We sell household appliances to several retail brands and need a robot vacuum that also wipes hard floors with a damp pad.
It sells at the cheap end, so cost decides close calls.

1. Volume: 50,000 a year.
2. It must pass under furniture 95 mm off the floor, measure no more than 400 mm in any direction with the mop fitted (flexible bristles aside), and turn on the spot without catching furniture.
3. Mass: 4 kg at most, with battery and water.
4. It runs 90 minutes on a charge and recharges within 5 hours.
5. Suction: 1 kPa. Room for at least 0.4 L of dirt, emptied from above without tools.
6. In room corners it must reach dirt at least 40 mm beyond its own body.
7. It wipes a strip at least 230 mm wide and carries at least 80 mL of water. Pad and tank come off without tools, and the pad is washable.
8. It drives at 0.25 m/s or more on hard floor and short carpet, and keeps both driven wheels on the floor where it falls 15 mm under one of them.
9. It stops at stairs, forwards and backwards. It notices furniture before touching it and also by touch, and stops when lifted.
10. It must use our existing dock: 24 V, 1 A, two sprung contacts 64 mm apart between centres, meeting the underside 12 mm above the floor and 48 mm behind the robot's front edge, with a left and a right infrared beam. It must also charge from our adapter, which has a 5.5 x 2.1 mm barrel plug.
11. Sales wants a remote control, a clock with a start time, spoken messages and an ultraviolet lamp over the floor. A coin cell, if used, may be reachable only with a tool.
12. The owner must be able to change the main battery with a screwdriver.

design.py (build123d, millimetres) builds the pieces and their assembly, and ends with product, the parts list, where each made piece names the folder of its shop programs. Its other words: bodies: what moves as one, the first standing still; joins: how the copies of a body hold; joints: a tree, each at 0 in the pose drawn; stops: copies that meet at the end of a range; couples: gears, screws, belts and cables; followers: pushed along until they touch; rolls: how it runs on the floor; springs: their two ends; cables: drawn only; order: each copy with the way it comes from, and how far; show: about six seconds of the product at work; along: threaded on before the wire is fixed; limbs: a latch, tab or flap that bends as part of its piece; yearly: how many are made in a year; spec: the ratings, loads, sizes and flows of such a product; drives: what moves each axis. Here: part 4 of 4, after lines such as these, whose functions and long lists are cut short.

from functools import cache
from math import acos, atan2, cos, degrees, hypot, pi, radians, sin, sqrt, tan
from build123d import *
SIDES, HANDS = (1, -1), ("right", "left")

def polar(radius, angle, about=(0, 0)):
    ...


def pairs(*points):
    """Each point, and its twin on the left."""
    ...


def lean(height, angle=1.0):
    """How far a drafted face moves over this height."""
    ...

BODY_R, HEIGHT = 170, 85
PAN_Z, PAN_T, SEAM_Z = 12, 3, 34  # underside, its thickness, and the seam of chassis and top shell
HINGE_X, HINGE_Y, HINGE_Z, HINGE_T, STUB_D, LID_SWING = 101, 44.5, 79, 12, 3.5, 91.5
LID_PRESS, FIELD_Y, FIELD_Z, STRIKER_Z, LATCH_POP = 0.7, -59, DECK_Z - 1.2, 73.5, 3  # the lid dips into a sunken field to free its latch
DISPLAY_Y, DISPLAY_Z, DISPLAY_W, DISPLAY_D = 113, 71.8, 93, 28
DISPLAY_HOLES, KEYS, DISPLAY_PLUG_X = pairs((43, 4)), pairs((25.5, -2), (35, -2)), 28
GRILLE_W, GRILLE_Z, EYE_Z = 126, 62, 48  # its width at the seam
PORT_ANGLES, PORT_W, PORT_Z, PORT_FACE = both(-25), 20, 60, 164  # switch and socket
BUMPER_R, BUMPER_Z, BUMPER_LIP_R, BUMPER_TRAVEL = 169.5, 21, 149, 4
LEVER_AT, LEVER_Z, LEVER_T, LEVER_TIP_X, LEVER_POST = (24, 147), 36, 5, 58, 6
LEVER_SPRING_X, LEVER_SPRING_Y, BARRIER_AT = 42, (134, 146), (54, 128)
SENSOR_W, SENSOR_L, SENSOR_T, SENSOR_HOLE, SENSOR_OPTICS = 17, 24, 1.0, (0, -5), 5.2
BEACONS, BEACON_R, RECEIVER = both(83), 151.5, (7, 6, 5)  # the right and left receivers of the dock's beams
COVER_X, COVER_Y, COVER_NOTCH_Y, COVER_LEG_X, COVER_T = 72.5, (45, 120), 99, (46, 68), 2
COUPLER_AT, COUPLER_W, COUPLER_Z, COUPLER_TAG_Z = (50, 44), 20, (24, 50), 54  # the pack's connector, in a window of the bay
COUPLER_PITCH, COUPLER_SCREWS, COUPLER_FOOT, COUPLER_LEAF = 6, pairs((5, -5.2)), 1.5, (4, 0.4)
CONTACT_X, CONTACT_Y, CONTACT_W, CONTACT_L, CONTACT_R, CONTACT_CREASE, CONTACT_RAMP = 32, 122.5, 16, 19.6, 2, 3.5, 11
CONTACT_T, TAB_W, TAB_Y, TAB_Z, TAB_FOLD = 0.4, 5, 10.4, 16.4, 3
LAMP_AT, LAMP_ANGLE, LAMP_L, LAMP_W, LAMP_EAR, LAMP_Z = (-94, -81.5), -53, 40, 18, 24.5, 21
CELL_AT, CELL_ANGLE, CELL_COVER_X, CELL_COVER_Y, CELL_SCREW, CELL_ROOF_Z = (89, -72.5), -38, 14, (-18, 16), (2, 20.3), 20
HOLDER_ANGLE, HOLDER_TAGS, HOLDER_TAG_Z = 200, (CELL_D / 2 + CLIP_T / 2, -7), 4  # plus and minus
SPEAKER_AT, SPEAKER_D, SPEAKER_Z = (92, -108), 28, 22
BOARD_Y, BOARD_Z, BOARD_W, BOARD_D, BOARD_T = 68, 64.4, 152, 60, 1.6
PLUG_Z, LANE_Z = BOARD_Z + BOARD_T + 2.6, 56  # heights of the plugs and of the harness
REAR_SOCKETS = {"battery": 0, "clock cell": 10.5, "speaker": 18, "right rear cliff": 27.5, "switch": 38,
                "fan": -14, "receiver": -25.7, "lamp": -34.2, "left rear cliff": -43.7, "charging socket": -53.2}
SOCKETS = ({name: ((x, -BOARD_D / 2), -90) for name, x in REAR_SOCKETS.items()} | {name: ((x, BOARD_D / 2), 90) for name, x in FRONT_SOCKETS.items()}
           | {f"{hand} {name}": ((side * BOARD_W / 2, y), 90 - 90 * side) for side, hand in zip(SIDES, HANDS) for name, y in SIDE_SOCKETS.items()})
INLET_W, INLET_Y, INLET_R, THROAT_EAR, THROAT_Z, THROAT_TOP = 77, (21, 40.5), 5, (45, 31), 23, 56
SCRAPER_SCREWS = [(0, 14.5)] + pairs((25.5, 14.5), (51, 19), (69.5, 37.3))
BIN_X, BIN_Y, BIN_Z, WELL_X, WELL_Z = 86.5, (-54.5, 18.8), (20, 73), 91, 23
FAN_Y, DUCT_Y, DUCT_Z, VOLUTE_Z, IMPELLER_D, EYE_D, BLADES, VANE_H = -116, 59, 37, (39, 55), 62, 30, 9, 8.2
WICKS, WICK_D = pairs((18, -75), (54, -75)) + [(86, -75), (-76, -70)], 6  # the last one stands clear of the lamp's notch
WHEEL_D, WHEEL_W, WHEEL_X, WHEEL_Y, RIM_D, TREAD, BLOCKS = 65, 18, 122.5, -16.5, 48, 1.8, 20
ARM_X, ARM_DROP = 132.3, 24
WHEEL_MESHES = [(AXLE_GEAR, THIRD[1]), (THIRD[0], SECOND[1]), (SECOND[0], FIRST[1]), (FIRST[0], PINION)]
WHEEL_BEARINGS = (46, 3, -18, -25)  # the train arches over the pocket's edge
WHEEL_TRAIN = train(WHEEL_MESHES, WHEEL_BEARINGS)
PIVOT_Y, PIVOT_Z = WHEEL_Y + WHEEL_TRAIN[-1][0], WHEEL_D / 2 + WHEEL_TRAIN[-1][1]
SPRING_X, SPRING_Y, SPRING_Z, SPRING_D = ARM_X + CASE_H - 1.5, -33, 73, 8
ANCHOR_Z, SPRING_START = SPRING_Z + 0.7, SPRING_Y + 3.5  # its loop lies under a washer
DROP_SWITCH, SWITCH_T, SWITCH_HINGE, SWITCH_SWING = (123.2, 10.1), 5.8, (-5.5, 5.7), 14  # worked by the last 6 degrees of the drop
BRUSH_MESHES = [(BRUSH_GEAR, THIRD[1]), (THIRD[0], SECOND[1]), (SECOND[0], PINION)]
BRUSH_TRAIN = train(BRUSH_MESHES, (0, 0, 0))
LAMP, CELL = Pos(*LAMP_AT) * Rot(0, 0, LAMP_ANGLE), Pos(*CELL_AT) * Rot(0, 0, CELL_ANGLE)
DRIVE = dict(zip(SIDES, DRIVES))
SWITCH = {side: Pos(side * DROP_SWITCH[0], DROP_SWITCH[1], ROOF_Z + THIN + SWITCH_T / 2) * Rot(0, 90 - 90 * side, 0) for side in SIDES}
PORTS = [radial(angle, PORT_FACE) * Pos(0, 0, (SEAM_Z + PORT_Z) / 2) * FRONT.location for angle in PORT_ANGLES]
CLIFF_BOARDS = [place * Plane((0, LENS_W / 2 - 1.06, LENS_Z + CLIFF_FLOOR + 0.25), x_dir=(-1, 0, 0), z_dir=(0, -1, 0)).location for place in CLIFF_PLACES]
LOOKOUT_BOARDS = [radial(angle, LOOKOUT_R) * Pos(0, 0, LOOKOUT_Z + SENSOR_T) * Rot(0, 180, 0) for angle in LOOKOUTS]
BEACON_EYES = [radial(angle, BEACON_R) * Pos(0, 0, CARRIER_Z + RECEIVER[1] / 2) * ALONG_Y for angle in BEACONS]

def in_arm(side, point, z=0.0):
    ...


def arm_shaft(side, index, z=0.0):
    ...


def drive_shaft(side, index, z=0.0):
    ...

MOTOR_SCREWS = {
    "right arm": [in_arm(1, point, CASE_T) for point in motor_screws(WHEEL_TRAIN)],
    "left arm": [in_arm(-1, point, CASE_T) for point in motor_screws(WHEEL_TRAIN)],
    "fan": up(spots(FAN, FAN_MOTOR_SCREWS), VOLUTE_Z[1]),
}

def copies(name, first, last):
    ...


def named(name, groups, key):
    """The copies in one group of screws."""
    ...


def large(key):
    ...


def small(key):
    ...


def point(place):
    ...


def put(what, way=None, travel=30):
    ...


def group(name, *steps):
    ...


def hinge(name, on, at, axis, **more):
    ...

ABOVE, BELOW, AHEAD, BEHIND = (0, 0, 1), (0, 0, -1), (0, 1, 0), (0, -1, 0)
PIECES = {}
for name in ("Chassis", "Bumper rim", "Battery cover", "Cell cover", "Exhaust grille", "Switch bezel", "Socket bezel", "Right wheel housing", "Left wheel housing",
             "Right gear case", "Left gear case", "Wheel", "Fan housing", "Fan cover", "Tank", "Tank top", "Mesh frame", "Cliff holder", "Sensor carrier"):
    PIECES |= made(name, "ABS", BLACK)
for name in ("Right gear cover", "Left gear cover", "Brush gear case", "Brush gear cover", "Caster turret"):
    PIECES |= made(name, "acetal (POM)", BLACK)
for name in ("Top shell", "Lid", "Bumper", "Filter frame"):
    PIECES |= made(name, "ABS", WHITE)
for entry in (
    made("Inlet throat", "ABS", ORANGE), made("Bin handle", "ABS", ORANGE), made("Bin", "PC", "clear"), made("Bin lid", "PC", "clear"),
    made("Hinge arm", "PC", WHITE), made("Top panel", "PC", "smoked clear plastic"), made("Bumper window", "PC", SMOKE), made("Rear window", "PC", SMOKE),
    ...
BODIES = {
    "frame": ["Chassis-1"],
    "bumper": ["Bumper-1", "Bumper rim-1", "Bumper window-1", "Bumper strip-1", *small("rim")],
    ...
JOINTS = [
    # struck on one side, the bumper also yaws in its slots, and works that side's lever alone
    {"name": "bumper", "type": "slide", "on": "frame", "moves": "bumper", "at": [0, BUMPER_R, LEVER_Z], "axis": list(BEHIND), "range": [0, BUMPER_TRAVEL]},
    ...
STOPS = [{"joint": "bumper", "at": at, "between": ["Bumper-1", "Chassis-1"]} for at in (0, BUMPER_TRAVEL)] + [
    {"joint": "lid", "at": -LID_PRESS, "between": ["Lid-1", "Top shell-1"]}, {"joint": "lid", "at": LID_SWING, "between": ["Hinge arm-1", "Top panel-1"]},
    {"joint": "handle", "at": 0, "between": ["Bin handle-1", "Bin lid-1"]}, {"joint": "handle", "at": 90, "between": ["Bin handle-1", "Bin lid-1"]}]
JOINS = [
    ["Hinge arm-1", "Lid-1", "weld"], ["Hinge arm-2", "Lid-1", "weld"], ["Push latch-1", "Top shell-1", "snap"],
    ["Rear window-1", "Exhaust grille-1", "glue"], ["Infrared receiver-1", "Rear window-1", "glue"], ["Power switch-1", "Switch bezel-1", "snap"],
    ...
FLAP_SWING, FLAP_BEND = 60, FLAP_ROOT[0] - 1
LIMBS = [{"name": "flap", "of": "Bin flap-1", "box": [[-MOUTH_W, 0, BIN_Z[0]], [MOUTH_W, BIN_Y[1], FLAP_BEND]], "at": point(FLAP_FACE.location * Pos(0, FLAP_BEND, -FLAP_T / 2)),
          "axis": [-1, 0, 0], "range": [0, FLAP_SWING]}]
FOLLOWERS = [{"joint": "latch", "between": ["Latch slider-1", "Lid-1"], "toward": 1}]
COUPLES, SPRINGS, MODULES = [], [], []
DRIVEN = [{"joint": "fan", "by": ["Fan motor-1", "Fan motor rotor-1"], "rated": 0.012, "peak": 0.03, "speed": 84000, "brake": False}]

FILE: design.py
for n, (side, hand) in enumerate(zip(SIDES, HANDS), 1):
    case, cover, housing = (f"{hand.capitalize()} {name}-1" for name in ("gear case", "gear cover", "wheel housing"))
    arm, outboard, inboard = f"{hand} arm", (side, 0, 0), (-side, 0, 0)
    arm_pins, drive_pins, tufts = copies("Gear pin", 3 * n - 2, 3 * n), copies("Gear pin", 2 * n + 5, 2 * n + 6), copies("Bristle tuft", 3 * n - 2, 3 * n)
    arm_motor_screws, drive_motor_screws = named("Motor screw", MOTOR_SCREWS, arm), copies("Brush motor screw", 2 * n - 1, 2 * n)
    BODIES[arm] = [case, cover, f"Wheel motor-{n}", f"Axle bush-{n}", *arm_pins, *arm_motor_screws, *small(arm)]
    BODIES[f"{hand} lever"], BODIES[f"{hand} switch lever"] = [f"Bumper lever-{n}"], [f"Switch lever-{n}"]
    JOINTS += [hinge(arm, "frame", (side * WHEEL_X, PIVOT_Y, PIVOT_Z), (1, 0, 0), range=[0, ARM_DROP], lifted=True),
               hinge(f"{hand} lever", "frame", (side * LEVER_AT[0], LEVER_AT[1], LEVER_Z), (0, 0, -side), range=[0, 8]),
               hinge(f"{hand} switch lever", "frame", point(SWITCH[side] * Pos(*SWITCH_HINGE)), (0, 0, -side), range=[0, SWITCH_SWING])]
    STOPS += [{"joint": arm, "at": at, "between": [case, housing]} for at in (0, ARM_DROP)]
    FOLLOWERS += [{"joint": f"{hand} lever", "between": [f"Bumper lever-{n}", "Bumper-1"], "toward": -1},
                  {"joint": f"{hand} switch lever", "between": [f"Switch lever-{n}", case], "toward": -1}]
    SPRINGS += [{"copy": f"Suspension spring-{n}", "from": ["frame", [side * SPRING_X, SPRING_START, SPRING_Z]], "to": [arm, [side * SPRING_X, PIVOT_Y - 3, SPRING_Z]]},
                {"copy": f"Lever spring-{n}", "from": ["frame", [side * LEVER_SPRING_X, LEVER_SPRING_Y[0] - 0.3, LEVER_Z + LEVER_T / 2]],
                 "to": [f"{hand} lever", [side * LEVER_SPRING_X, LEVER_SPRING_Y[1], LEVER_Z + LEVER_T / 2]]}]
    # each train from its output to its motor: body, gear, what else turns with it
    wheel_shafts = [("wheel", f"Axle gear-{n}", [f"Axle-{n}", f"Wheel-{n}", f"Tyre-{n}"]), ("third gear", f"Third gear-{n}", []), ("second gear", f"Second gear-{n}", []),
                    ("first gear", f"First gear-{n}", []), ("wheel rotor", f"Pinion-{n}", [f"Wheel motor rotor-{n}"])]
    brush_shafts = [("brush", f"Brush gear-{n}", [f"Brush hub-{n}", *tufts]), ("brush third gear", f"Third gear-{n + 2}", []), ("brush second gear", f"Second gear-{n + 2}", []),
                    ("brush rotor", f"Pinion-{n + 2}", [f"Brush motor rotor-{n}"])]
    for shafts, meshes, on, shaft, axis in ((wheel_shafts, WHEEL_MESHES, arm, arm_shaft, (-1, 0, 0)), (brush_shafts, BRUSH_MESHES, "frame", drive_shaft, (0, 0, side))):
        for index, (body, gear, others) in enumerate(shafts):
            BODIES[f"{hand} {body}"] = [gear, *others]
            JOINTS.append(hinge(f"{hand} {body}", on, point(shaft(side, index)), axis))
        for (slow, slow_gear, _), (fast, fast_gear, _), (big, little) in zip(shafts, shafts[1:], meshes):
            COUPLES.append({"follows": f"{hand} {fast}", "drive": f"{hand} {slow}", "ratio": -big[1] / little[1], "between": [fast_gear, slow_gear]})
    DRIVEN += [{"joint": f"{hand} wheel", "by": [f"Wheel motor-{n}", f"Wheel motor rotor-{n}"], "rated": 0.12, "peak": 0.35, "speed": 530, "brake": False},
               {"joint": f"{hand} brush", "by": [f"Brush motor-{n}", f"Brush motor rotor-{n}"], "rated": 0.03, "peak": 0.08, "speed": 960, "brake": False}]
    # the tyre is stretched over the rim's keys, the soft hub is pushed onto its hexagon by hand, and the plate's tabs are folded over, not upset
    JOINS += [[f"Axle bush-{n}", case, "press"], [f"Axle gear-{n}", f"Axle-{n}", "press"], [f"Wheel-{n}", f"Axle-{n}", "press"], [f"Tyre-{n}", f"Wheel-{n}", "press"],
              [f"Pinion-{n}", f"Wheel motor rotor-{n}", "press"], [f"Pinion-{n + 2}", f"Brush motor rotor-{n}", "press"], [f"Brush hub-{n}", f"Brush gear-{n}", "press"],
              [f"Wheel drop switch-{n}", housing, "glue"], [f"Charging plate-{n}", "Chassis-1", "stake"], [f"Hook tape-{n}", "Tank-1", "glue"], [f"Loop tape-{n}", "Mop pad-1", "sew"],
              *[[pin, case, "press"] for pin in arm_pins], *[[pin, f"Brush gear case-{n}", "press"] for pin in drive_pins], *[[f"Brush hub-{n}", name, "overmould"] for name in tufts]]
    MODULES += [
        group(f"{hand} axle", put(f"Axle-{n}"), put(f"Axle gear-{n}", outboard, 15)),
        group(f"{hand} wheel", put(f"Wheel-{n}"), put(f"Tyre-{n}", inboard, 22)),
        group(arm, put(case), put(f"Axle bush-{n}", inboard, 15), put([f"Wheel motor-{n}", f"Wheel motor rotor-{n}"], inboard, 36), put(arm_motor_screws, outboard, 15),
              put(f"Pinion-{n}", outboard, 12), put(arm_pins, outboard, 15), put([f"First gear-{n}", f"Third gear-{n}"], outboard, 14), put(f"Second gear-{n}", outboard, 14),
              put(f"@{hand} axle", outboard, 32), put(cover, outboard, 10), put(small(arm), outboard, 10), put(f"@{hand} wheel", inboard, 45)),
        group(f"{hand} brush drive", put(f"Brush gear case-{n}"), put([f"Brush motor-{n}", f"Brush motor rotor-{n}"], ABOVE, 10), put(drive_motor_screws, BELOW, 15),
              put(f"Pinion-{n + 2}", BELOW, 12), put(drive_pins, BELOW, 15), put([f"Second gear-{n + 2}", f"Brush gear-{n}"], BELOW, 14), put(f"Third gear-{n + 2}", BELOW, 14),
              put(f"Brush gear cover-{n}", BELOW, 20), put(small(f"{hand} drive"), BELOW, 15)),
        group(f"{hand} brush", put(tufts), put(f"Brush hub-{n}", BELOW, 15)),
    ]

outward = [(*polar(1, angle), 0) for angle in PORT_ANGLES]
ORDER = [
    *MODULES,
    group("impeller", put("Impeller-1"), put("Impeller shroud-1", BELOW, 5)),
    group("fan motor", put("Fan cover-1"), put(["Fan motor-1", "Fan motor rotor-1"], ABOVE, 16), put(named("Motor screw", MOTOR_SCREWS, "fan"), BELOW, 15), put("@impeller", BELOW, 15)),
    group("fan", put("Fan housing-1"), put("@fan motor", ABOVE, 25), put(large("fan cover"), ABOVE), put("Duct gasket-1", AHEAD, 10)),
    group("throat", put("Inlet throat-1"), put("Throat gasket-1", BEHIND, 10)),
    group("roller", put("Caster roller-1"), put("Caster pin-1", (1, 0, 0), 25)),
    group("caster", put("Caster turret-1"), put("Caster stem-1", ABOVE, 12), put("@roller", BELOW, 16)),
    group("grille", put("Exhaust grille-1"), put("Rear window-1", AHEAD, 10), put("Infrared receiver-1", AHEAD, 10)),
    group("switch", put("Switch bezel-1"), put("Power switch-1", outward[0], 25)),
    group("socket", put("Socket bezel-1"), put("Charging socket-1", outward[1], 20), put("Socket nut-1", [-value for value in outward[1]], 15)),
    group("display", put("Display board-1"), put(copies("Key spring", 1, len(KEYS)), ABOVE, 10)),
    group("lid", put("Lid-1"), put(["Hinge arm-1", "Hinge arm-2"], BELOW, 10)),
    *[group(f"cliff sensor {n}", put(f"Cliff holder-{n}"), put(copies("Cliff lens", 2 * n - 1, 2 * n), BELOW, 5), put(f"Infrared sensor board-{n}", ABOVE, 10)) for n in range(1, 6)],
    group("carrier", put("Sensor carrier-1"), put(copies("Infrared sensor board", 6, 10), ABOVE, 10), put(small("lookouts"), ABOVE, 15), put(copies("Infrared receiver", 2, 3), ABOVE, 10)),
    group("top", put("Top shell-1"), put(["Push latch-1", "Latch slider-1"], ABOVE, 20),
          put("@display", BELOW, 55), put(small("display"), BELOW, 50), put("@lid", ABOVE, 25), put("Top panel-1", ABOVE, 15), put(small("panel"), BELOW, 55)),
    group("bumper", put("Bumper-1"), put("Bumper window-1", BEHIND, 20), put("Bumper strip-1", AHEAD, 20)),
    group("filter", put("Filter frame-1"), put("Pleated filter-1", (0, 1, lean(1)), 15), put("Filter gasket-1", BEHIND, 5)),
    group("mesh", put("Mesh frame-1"), put("Mesh-1", BEHIND, 5)),
    group("bin lid", put("Bin lid-1"), put("Bin handle-1", ABOVE, 10), put("Handle pin-1", (1, 0, 0), 15), put("Handle pin-2", (-1, 0, 0), 15)),
    group("bin", put("Bin-1"), put("Bin flap-1", BEHIND, 8), put("@filter", (0, -lean(1), 1), 55), put("@mesh", (0, -lean(1), 1), 55), put("@bin lid", ABOVE, 30)),
    # the loop tapes are sewn to the pad first, and the user presses the pad onto the tank's hook tapes and peels it off to wash it
    group("pad", put("Mop pad-1"), put("Pad binding-1", BELOW, 5)),
    group("tank", put("Tank-1"), put(copies("Wick", 1, len(WICKS)), ABOVE, 10), put("Tank top-1", ABOVE, 10), put("Fill plug-1", ABOVE, 10),
          put(["Hook tape-1", "Loop tape-1"], BELOW, 5), put(["Hook tape-2", "Loop tape-2"], BELOW, 5), put("@pad", BELOW, 5)),
    put("Chassis-1"), put(["Charging plate-1", "Charging plate-2"], BELOW, 10), *[put(f"@cliff sensor {n}", ABOVE, 50) for n in range(1, 6)],
    put(["Lamp window-1", "Speaker-1"], ABOVE, 55), put("Ultraviolet lamp-1", ABOVE, 50), put(small("lamp"), ABOVE, 50), put("Battery pad-1", BELOW, 55),
    put(["Cell holder-1", "Plus clip-1", "Minus leaf-1"], BELOW, 20),
    put("@caster", BELOW, 40), put("Caster clip-1", (-1, 0, 0), 8), put("@throat", ABOVE, 60), put(large("throat"), ABOVE, 55),
    put("@right arm", ABOVE, 70), put("@left arm", ABOVE, 70), put(["Right wheel housing-1", "Left wheel housing-1"], ABOVE, 40), put(large("housings"), ABOVE, 45),
    *[put([f"Wheel drop switch-{n}", f"Switch lever-{n}"], ABOVE, 10) for n in (1, 2)], put(["Suspension spring-1", "Suspension spring-2"], ABOVE, 10),
    put(["Washer-3", "Washer-4"], ABOVE, 10), put(large("springs"), ABOVE, 15),
    put("@right brush drive", ABOVE, 60), put("@left brush drive", ABOVE, 60), put(large("drives"), ABOVE, 50), put("@fan", ABOVE, 55), put(large("fan"), ABOVE, 50),
    put(["Light barrier-1", "Light barrier-2"], ABOVE, 40), put(small("barriers"), ABOVE, 45),
    *[{"put": [f"Bumper lever-{n}"], "turn": {"at": [side * LEVER_AT[0], LEVER_AT[1], LEVER_Z], "axis": [0, 0, side], "angle": 15}, "from": list(ABOVE), "travel": 35} for n, side in enumerate(SIDES, 1)],
    put(["Washer-1", "Washer-2"], ABOVE, 30), put(large("levers"), ABOVE, 40), put(["Lever spring-1", "Lever spring-2"], ABOVE, 35),
    put(["Battery connector-1", *copies("Battery contact", 1, 3)], ABOVE, 45), put(small("connector"), ABOVE, 45), put("@carrier", ABOVE, 20), put(small("carrier"), ABOVE, 20),
    # the leads are plugged in after the main board; only the display's goes to the top, which is held 100 above its seat for that
    put("Main board-1", ABOVE, 20), put(small("board"), ABOVE, 20), put("@grille", ABOVE, 40), put("@switch", ABOVE, 40), put("@socket", ABOVE, 40),
    put("@bin", ABOVE, 70), put("@top", ABOVE, 70), put(large("shell"), BELOW, 55), put("@bumper", ABOVE, 70), put("Bumper rim-1", BELOW, 25), put(small("rim"), BELOW, 25),
    put("Battery-1", BELOW, 60),
    {"put": ["Battery cover-1"], "turn": {"at": [0, COVER_Y[0], PAN_Z], "axis": [-1, 0, 0], "angle": 42}, "from": list(BELOW), "travel": 20},
    put(large("battery cover"), BELOW, 25),
    put("Scraper blade-1", BELOW, 15), put("Scraper retainer-1", BELOW, 15), put(copies("Scraper screw", 1, len(SCRAPER_SCREWS)), BELOW, 20),
    put("@right brush", BELOW, 20), put("@left brush", BELOW, 20),
    put("Clock cell-1", BELOW, 15),
    {"put": ["Cell cover-1"], "turn": {"at": point(CELL * Pos(0, CELL_COVER_Y[0], PAN_Z)), "axis": [round(value, 3) for value in (*polar(-1, CELL_ANGLE), 0)], "angle": 42}, "from": list(BELOW), "travel": 20},
    put("Cell cover screw-1", BELOW, 25), put("@tank", BELOW, 30),
]

FINE, LIGHT, POWER, SIGNAL = 0.8, 1, 1.3, 1.6  # diameters of single leads, and of a bundle of signal cores


def plug(name, out=0.0):
    """The mouth of a socket on the main board, or a point in front of it or inside it."""
    (x, y), facing = SOCKETS[name]
    return (*polar(out, facing, (x, BOARD_Y + y)), PLUG_Z)


def cable(diameter, *corners, finish="grey rubber", end="frame"):
    """A lead through these corners, each rounded to three and a half diameters."""
    corners = [Vector(corner) for corner in corners]
    ways = [(after - before).normalized() for before, after in zip(corners, corners[1:])]
    stations = [(corners[0], ways[0])]
    for corner, before, after in zip(corners[1:], ways, ways[1:]):
        setback = lean(3.5 * diameter, before.get_angle(after) / 2)
        stations += [(corner - before * setback, before), (corner + after * setback, after)]
    stations.append((corners[-1], ways[-1]))
    through = [["frame", [round(value, 2) for value in at], [round(value, 3) for value in way]] for at, way in stations]
    through[-1][0] = end
    return {"d": diameter, "finish": finish, "through": through}


def twin(diameter, *corners, ends=(), **more):
    """A red and a black lead side by side, the red one from a plug's first pin; ends are their terminals, where these lie apart."""
    corners, leads = [Vector(corner) for corner in corners], []
    first_pin = (corners[1] - corners[0]).cross(Vector(ABOVE)).normalized()
    for k, (side, finish) in enumerate(zip(SIDES, ("red rubber", "black rubber"))):
        shift = Vector(1, 1, 1) * (0.37 * side * diameter * (first_pin.X + first_pin.Y))
        way = [corners[0] + first_pin * (1.1 * side * diameter), *[corner + shift for corner in corners[1:-1]]]
        way += [corners[-1] + shift, *ends[k]] if ends else [corners[-1] + shift - shift.project_to_line(corners[-1] - corners[-2])]
        leads.append(cable(diameter, *way, finish=finish, **more))
    return leads


def cores(diameter, section, *corners, finishes=("red rubber", "black rubber", "white rubber", "yellow rubber")):
    """The cores of one cable; section is their places beside and above its middle, where it starts."""
    corners = [Vector(corner) for corner in corners]
    ways = [(after - before).normalized() for before, after in zip(corners, corners[1:])]
    beside, leads = ways[0].cross(Vector(ABOVE)), []
    for (x, z), finish in zip(section, finishes):
        shift = beside * x + Vector(0, 0, z)
        way = [corners[0] + shift]
        for corner, before, after in zip(corners[1:], ways, ways[1:]):
            mitre = shift.dot(after) / (1 + before.dot(after))
            way.append(corner + shift - before * mitre)
            shift -= (before + after) * mitre
        leads.append(cable(diameter, *way, corners[-1] + shift, finish=finish))
    return leads


def sensor_lead(*corners):
    return cores(0.7, pairs((0.36, 0.36), (0.36, -0.36)), *corners)


def lane(name, number, leaves, aside=0.0):
    """From a rear socket round the bin's well and under the lid's hinge, to where the lead leaves the harness."""
    x, side = REAR_SOCKETS[name] + aside, 1 if REAR_SOCKETS[name] > 0 else -1
    across, along = BIN_Y[1] + 5.2 + 2 * number, side * (WELL_X + 4.3 + 2 * number)
    return [(x, *plug(name, -6)[1:]), (x, across, PLUG_Z), (side * 64, across, PLUG_Z), (side * 82, across, LANE_Z), (along, across, LANE_Z), (along, leaves, LANE_Z)]


def dropped(x, y, z):
    return [(x, y, LANE_Z), (x, y, z)]


def into(place, *points):
    return [(place * Pos(*point)).position for point in points]


def pack_lead(diameter, way, colour):
    """From the board to a tag of the pack's connector."""
    pin, x, y = Vector(plug("battery", -7)) + (3.96 * way, 0, 0), COUPLER_AT[0] + COUPLER_PITCH * way, BIN_Y[1] + 7 - 1.8 * way
    over, tag = THROAT_TOP + 4.5 + 1.8 * (way > 0), COUPLER_AT[1]
    return cable(diameter, pin, (pin.X, y, PLUG_Z), (pin.X + 12, y, over), (x, y, over), (x, tag, over), (x, tag, COUPLER_TAG_Z), finish=f"{colour} rubber")


def to_cliff(index):
    return dropped(*into(CLIFF_BOARDS[index], (0, -SENSOR_L, SENSOR_T + 2.4))[0])


def to_lookout(index, ahead):
    return into(LOOKOUT_BOARDS[index], (0, -SENSOR_L - ahead, SENSOR_T + 2.4), (0, -SENSOR_L, SENSOR_T + 2.4))


# Rails: the pack gives 14.4 V and 3.5 A at most, through a 5 A fuse and the rocker switch, which cuts drives and controller, on the dock too; there is no stop button.
#   3.3 V, 0.7 A comes from the main board's step-down converter, which shuts off below 11 V, and the fan's supply with it; 3 V for the clock comes from the coin cell.
#   24 V, 1 A from dock or adapter feeds a 0.8 A constant-current charger, ahead of the rocker; a trickle of 35 mA passes it, and wakes a flat pack.
# Wheel motors: one DRV8870 bridge each, limited to 0.49 A so that a jammed wheel spares its gears, with the encoder on the same six-core lead.
# Brush motors, 0.4 A, and lamp, 0.07 A: low-side MOSFETs, two cores each. The two brush drives and their leads are alike; the left one's socket
#   has its poles the other way round, so that both brushes sweep inward at the front. Fan, 1.75 A: its own driver; supply, speed and tachometer, four cores.
#   The controller puts the lamp out as soon as a drop switch trips or a cliff sensor loses the floor.
# Cliff and obstacle sensors: pulsed emitters and ten analogue inputs, four cores each. Light barriers, drop switches, and the two front and the rear beacon receivers: digital inputs.
# Speaker: PAM8302 amplifier. Display board: serial line, four-core ribbon, 135 long, with a service loop beside the caster.
# Plugs that fit each other's sockets have the same pin-out: PH for charging inputs (2 pins), beacon receivers (3), sensors (4) and wheels (6); GH for drop switches (2)
#   and light barriers (3); SH for clock cell (2), lamp (3) and display (4); ZH for the brushes, PicoBlade for the speaker, XH for the fan, VH for switch (2) and pack (3).
display_edge, display_plug_z, loop_z = DISPLAY_Y + DISPLAY_D / 2, DISPLAY_Z + BOARD_T + 2.4, 22
CABLES = [
    pack_lead(1.5, 1, "red"), pack_lead(LIGHT, 0, "white"), pack_lead(1.5, -1, "black"),
    *twin(FINE, *lane("clock cell", 0, -62), ends=[dropped(*polar(radius, HOLDER_ANGLE, CELL_AT), CELL_ROOF_Z + HOLDER_TAG_Z) for radius in HOLDER_TAGS]),
    *twin(LIGHT, *lane("speaker", 1, -99.5), (WELL_X + 6.3, -99.5, SPEAKER_Z + 3)),
    *sensor_lead(*lane("right rear cliff", 2, -72), *to_cliff(3)),
    *twin(POWER, *lane("switch", 3, -59), ends=[into(PORTS[0], (0, y, -24), (0, y, -17.1)) for y in (3.5, -3.5)]),
    *twin(POWER, *lane("fan", 0, FAN_Y, -2.5), (-60, FAN_Y, 58.5), (-18, FAN_Y, 58.5)),
    cable(LIGHT, *[Vector(corner) + (0, 0, 2) for corner in lane("fan", 0, FAN_Y + 3, 2.5)], (-17.8, FAN_Y + 3, LANE_Z + 2)),
    cable(SIGNAL, *lane("receiver", 1, -124), (-55, -124, LANE_Z), (-42, -152, EYE_Z), (-18, -163.3, EYE_Z), (-3.5, -163.3, EYE_Z)),
    *twin(FINE, *lane("lamp", 2, -74.5), (-WELL_X - 8.3, -74.5, LAMP_Z + 7)),
    *sensor_lead(*lane("left rear cliff", 3, -72), *to_cliff(4)),
    *twin(LIGHT, *lane("charging socket", 4, -60), ends=[into(PORTS[1], (0, y, -22), (0, y, -13)) for y in (0, -2.5)]),
    *sensor_lead(plug("nose cliff"), plug("nose cliff", 14), (-6, 127, LANE_Z), *to_cliff(0)),
    *sensor_lead(plug("nose lookout"), plug("nose lookout", 8), *to_lookout(0, 8)),
    *cores(1, pairs((0.5, 0), (1.5, 0)), plug("display"), (DISPLAY_PLUG_X, display_edge - 7, PLUG_Z), (DISPLAY_PLUG_X, display_edge - 7, loop_z), (DISPLAY_PLUG_X, display_edge + 6, loop_z),
           (DISPLAY_PLUG_X, display_edge + 6, display_plug_z), (DISPLAY_PLUG_X, display_edge, display_plug_z), finishes=["white plastic"] * 4),
]
for n, (side, hand) in enumerate(zip(SIDES, HANDS), 1):
    encoder = in_arm(side, polar(8.75, WHEEL_BEARINGS[-1], WHEEL_TRAIN[-1]), -37.8).position
    terminals = into(DRIVE[side], *[(BRUSH_TRAIN[-1][0] + x, 0, -20.3) for x in (-8.7, 8.7)])
    wheel_y, brush_y = plug(f"{hand} wheel")[1], plug(f"{hand} brush")[1]
    tags = into(SWITCH[side], *[(x, -4.5, 0) for x in (-5, 5)])
    loop = [plug(f"{hand} wheel"), plug(f"{hand} wheel", 14), (side * 90, wheel_y, 54), (side * 78, wheel_y - 2, 46), (side * 78, encoder.Y, encoder.Z), encoder]
    inner = [plug(f"{hand} inner lookout"), plug(f"{hand} inner lookout", 3.5), *to_lookout(n, 5.5)]
    CABLES += [
        *[cable(diameter, *[Vector(corner) + (0, side * y, 0) for corner in loop], finish=f"{colour} rubber", end=f"{hand} arm")
          for diameter, y, colour in ((POWER, -2.5, "red"), (POWER, -1, "black"), (SIGNAL, 1.5, "grey"))],
        *twin(LIGHT, plug(f"{hand} drop switch"), plug(f"{hand} drop switch", 36), (side * 112, 22, 72.5),
              ends=[[(side * 112, tag.Y + 4, 72.5 + k), (tag.X, tag.Y, 72.5 + k), tag + (0, 0, 0.3)] for k, tag in enumerate(tags)]),
        *sensor_lead(plug(f"{hand} outer lookout"), plug(f"{hand} outer lookout", 8), *to_lookout(n + 2, 9)),
        *sensor_lead(plug(f"{hand} cliff"), plug(f"{hand} cliff", 12), (side * 104, 79, LANE_Z), *to_cliff(n)),
        *twin(LIGHT, plug(f"{hand} brush"), plug(f"{hand} brush", 9), (side * 85, brush_y + 12, 57), ends=[[terminals[0]], [(side * 82, 119, terminals[1].Z), terminals[1]]]),
        *sensor_lead(*inner[:2], (*inner[1][:2], 46), (inner[2].X, inner[2].Y, 46), *inner[2:]),
        cable(SIGNAL, plug(f"{hand} beacon"), plug(f"{hand} beacon", 10), *into(BEACON_EYES[n - 1], (0, 0, -RECEIVER[2] - 10), (0, 0, -RECEIVER[2]))),
        cable(SIGNAL, plug(f"{hand} light barrier"), plug(f"{hand} light barrier", 10), *dropped(side * BARRIER_AT[0], BARRIER_AT[1] + 5.5, LEVER_Z + 8)),
        cable(1.2, Vector(plug("charging plates")) + (side, 0, 0), Vector(plug("charging plates", 6)) + (side, 0, 0), (side * 6, 107, LANE_Z),
              (side * CONTACT_X, CONTACT_Y - TAB_Y + 1.5, 44), (side * CONTACT_X, CONTACT_Y - TAB_Y + 1.5, TAB_Z + CONTACT_T), finish="red rubber" if side > 0 else "black rubber"),
    ]

product = {
    "name": "Robot vacuum cleaner with mop tank",
    "yearly": 50000,
    "pieces": PIECES,
    "bodies": BODIES,
    "joins": JOINS,
    "joints": JOINTS,
    "stops": STOPS,
    "couples": COUPLES,
    "followers": FOLLOWERS,
    "limbs": LIMBS,
    "springs": SPRINGS,
    "drives": DRIVEN,
    "rolls": {"along": [0, 1, 0], "wheels": [["right wheel", "Tyre-1"], ["left wheel", "Tyre-2"], ["roller", "Caster roller-1"]]},
    "cables": CABLES,
    "order": ORDER,
    "show": [
        {"move": {"roll": 400, "right brush": 1440, "left brush": 1440, "fan": 7200, "flap": FLAP_SWING}, "seconds": 2.5, "steady": True},
        {"move": {"bumper": BUMPER_TRAVEL}, "seconds": 0.3},
        {"move": {"roll": 300, "bumper": 0, "caster": 180, "right brush": 1920, "left brush": 1920, "fan": 9000}, "seconds": 1},
        {"move": {"flap": 0, "lid": -LID_PRESS}, "seconds": 0.2},
        {"move": {"lid": LID_SWING}, "seconds": 0.8},
        {"move": {"handle": 90}, "seconds": 0.5},
        {"move": {"bin": 70}, "seconds": 1},
    ],
    # The air is sucked, 0.01 bar under the room's; the water has no pressure, and seeps through the wicks into the pad
    "spec": {"size": [None, None, HEIGHT], "grams": 3600, "volts": 14.4, "watts": 19, "run_hours": 1.5,
             "flows": [{"of": "air", "bar": 0.01, "in": [0, sum(INLET_Y) / 2, PAN_Z + 2], "out": [15, 2 - BODY_R, EYE_Z], "open": {"flap": FLAP_SWING}, "bore": 2.5}]},
}
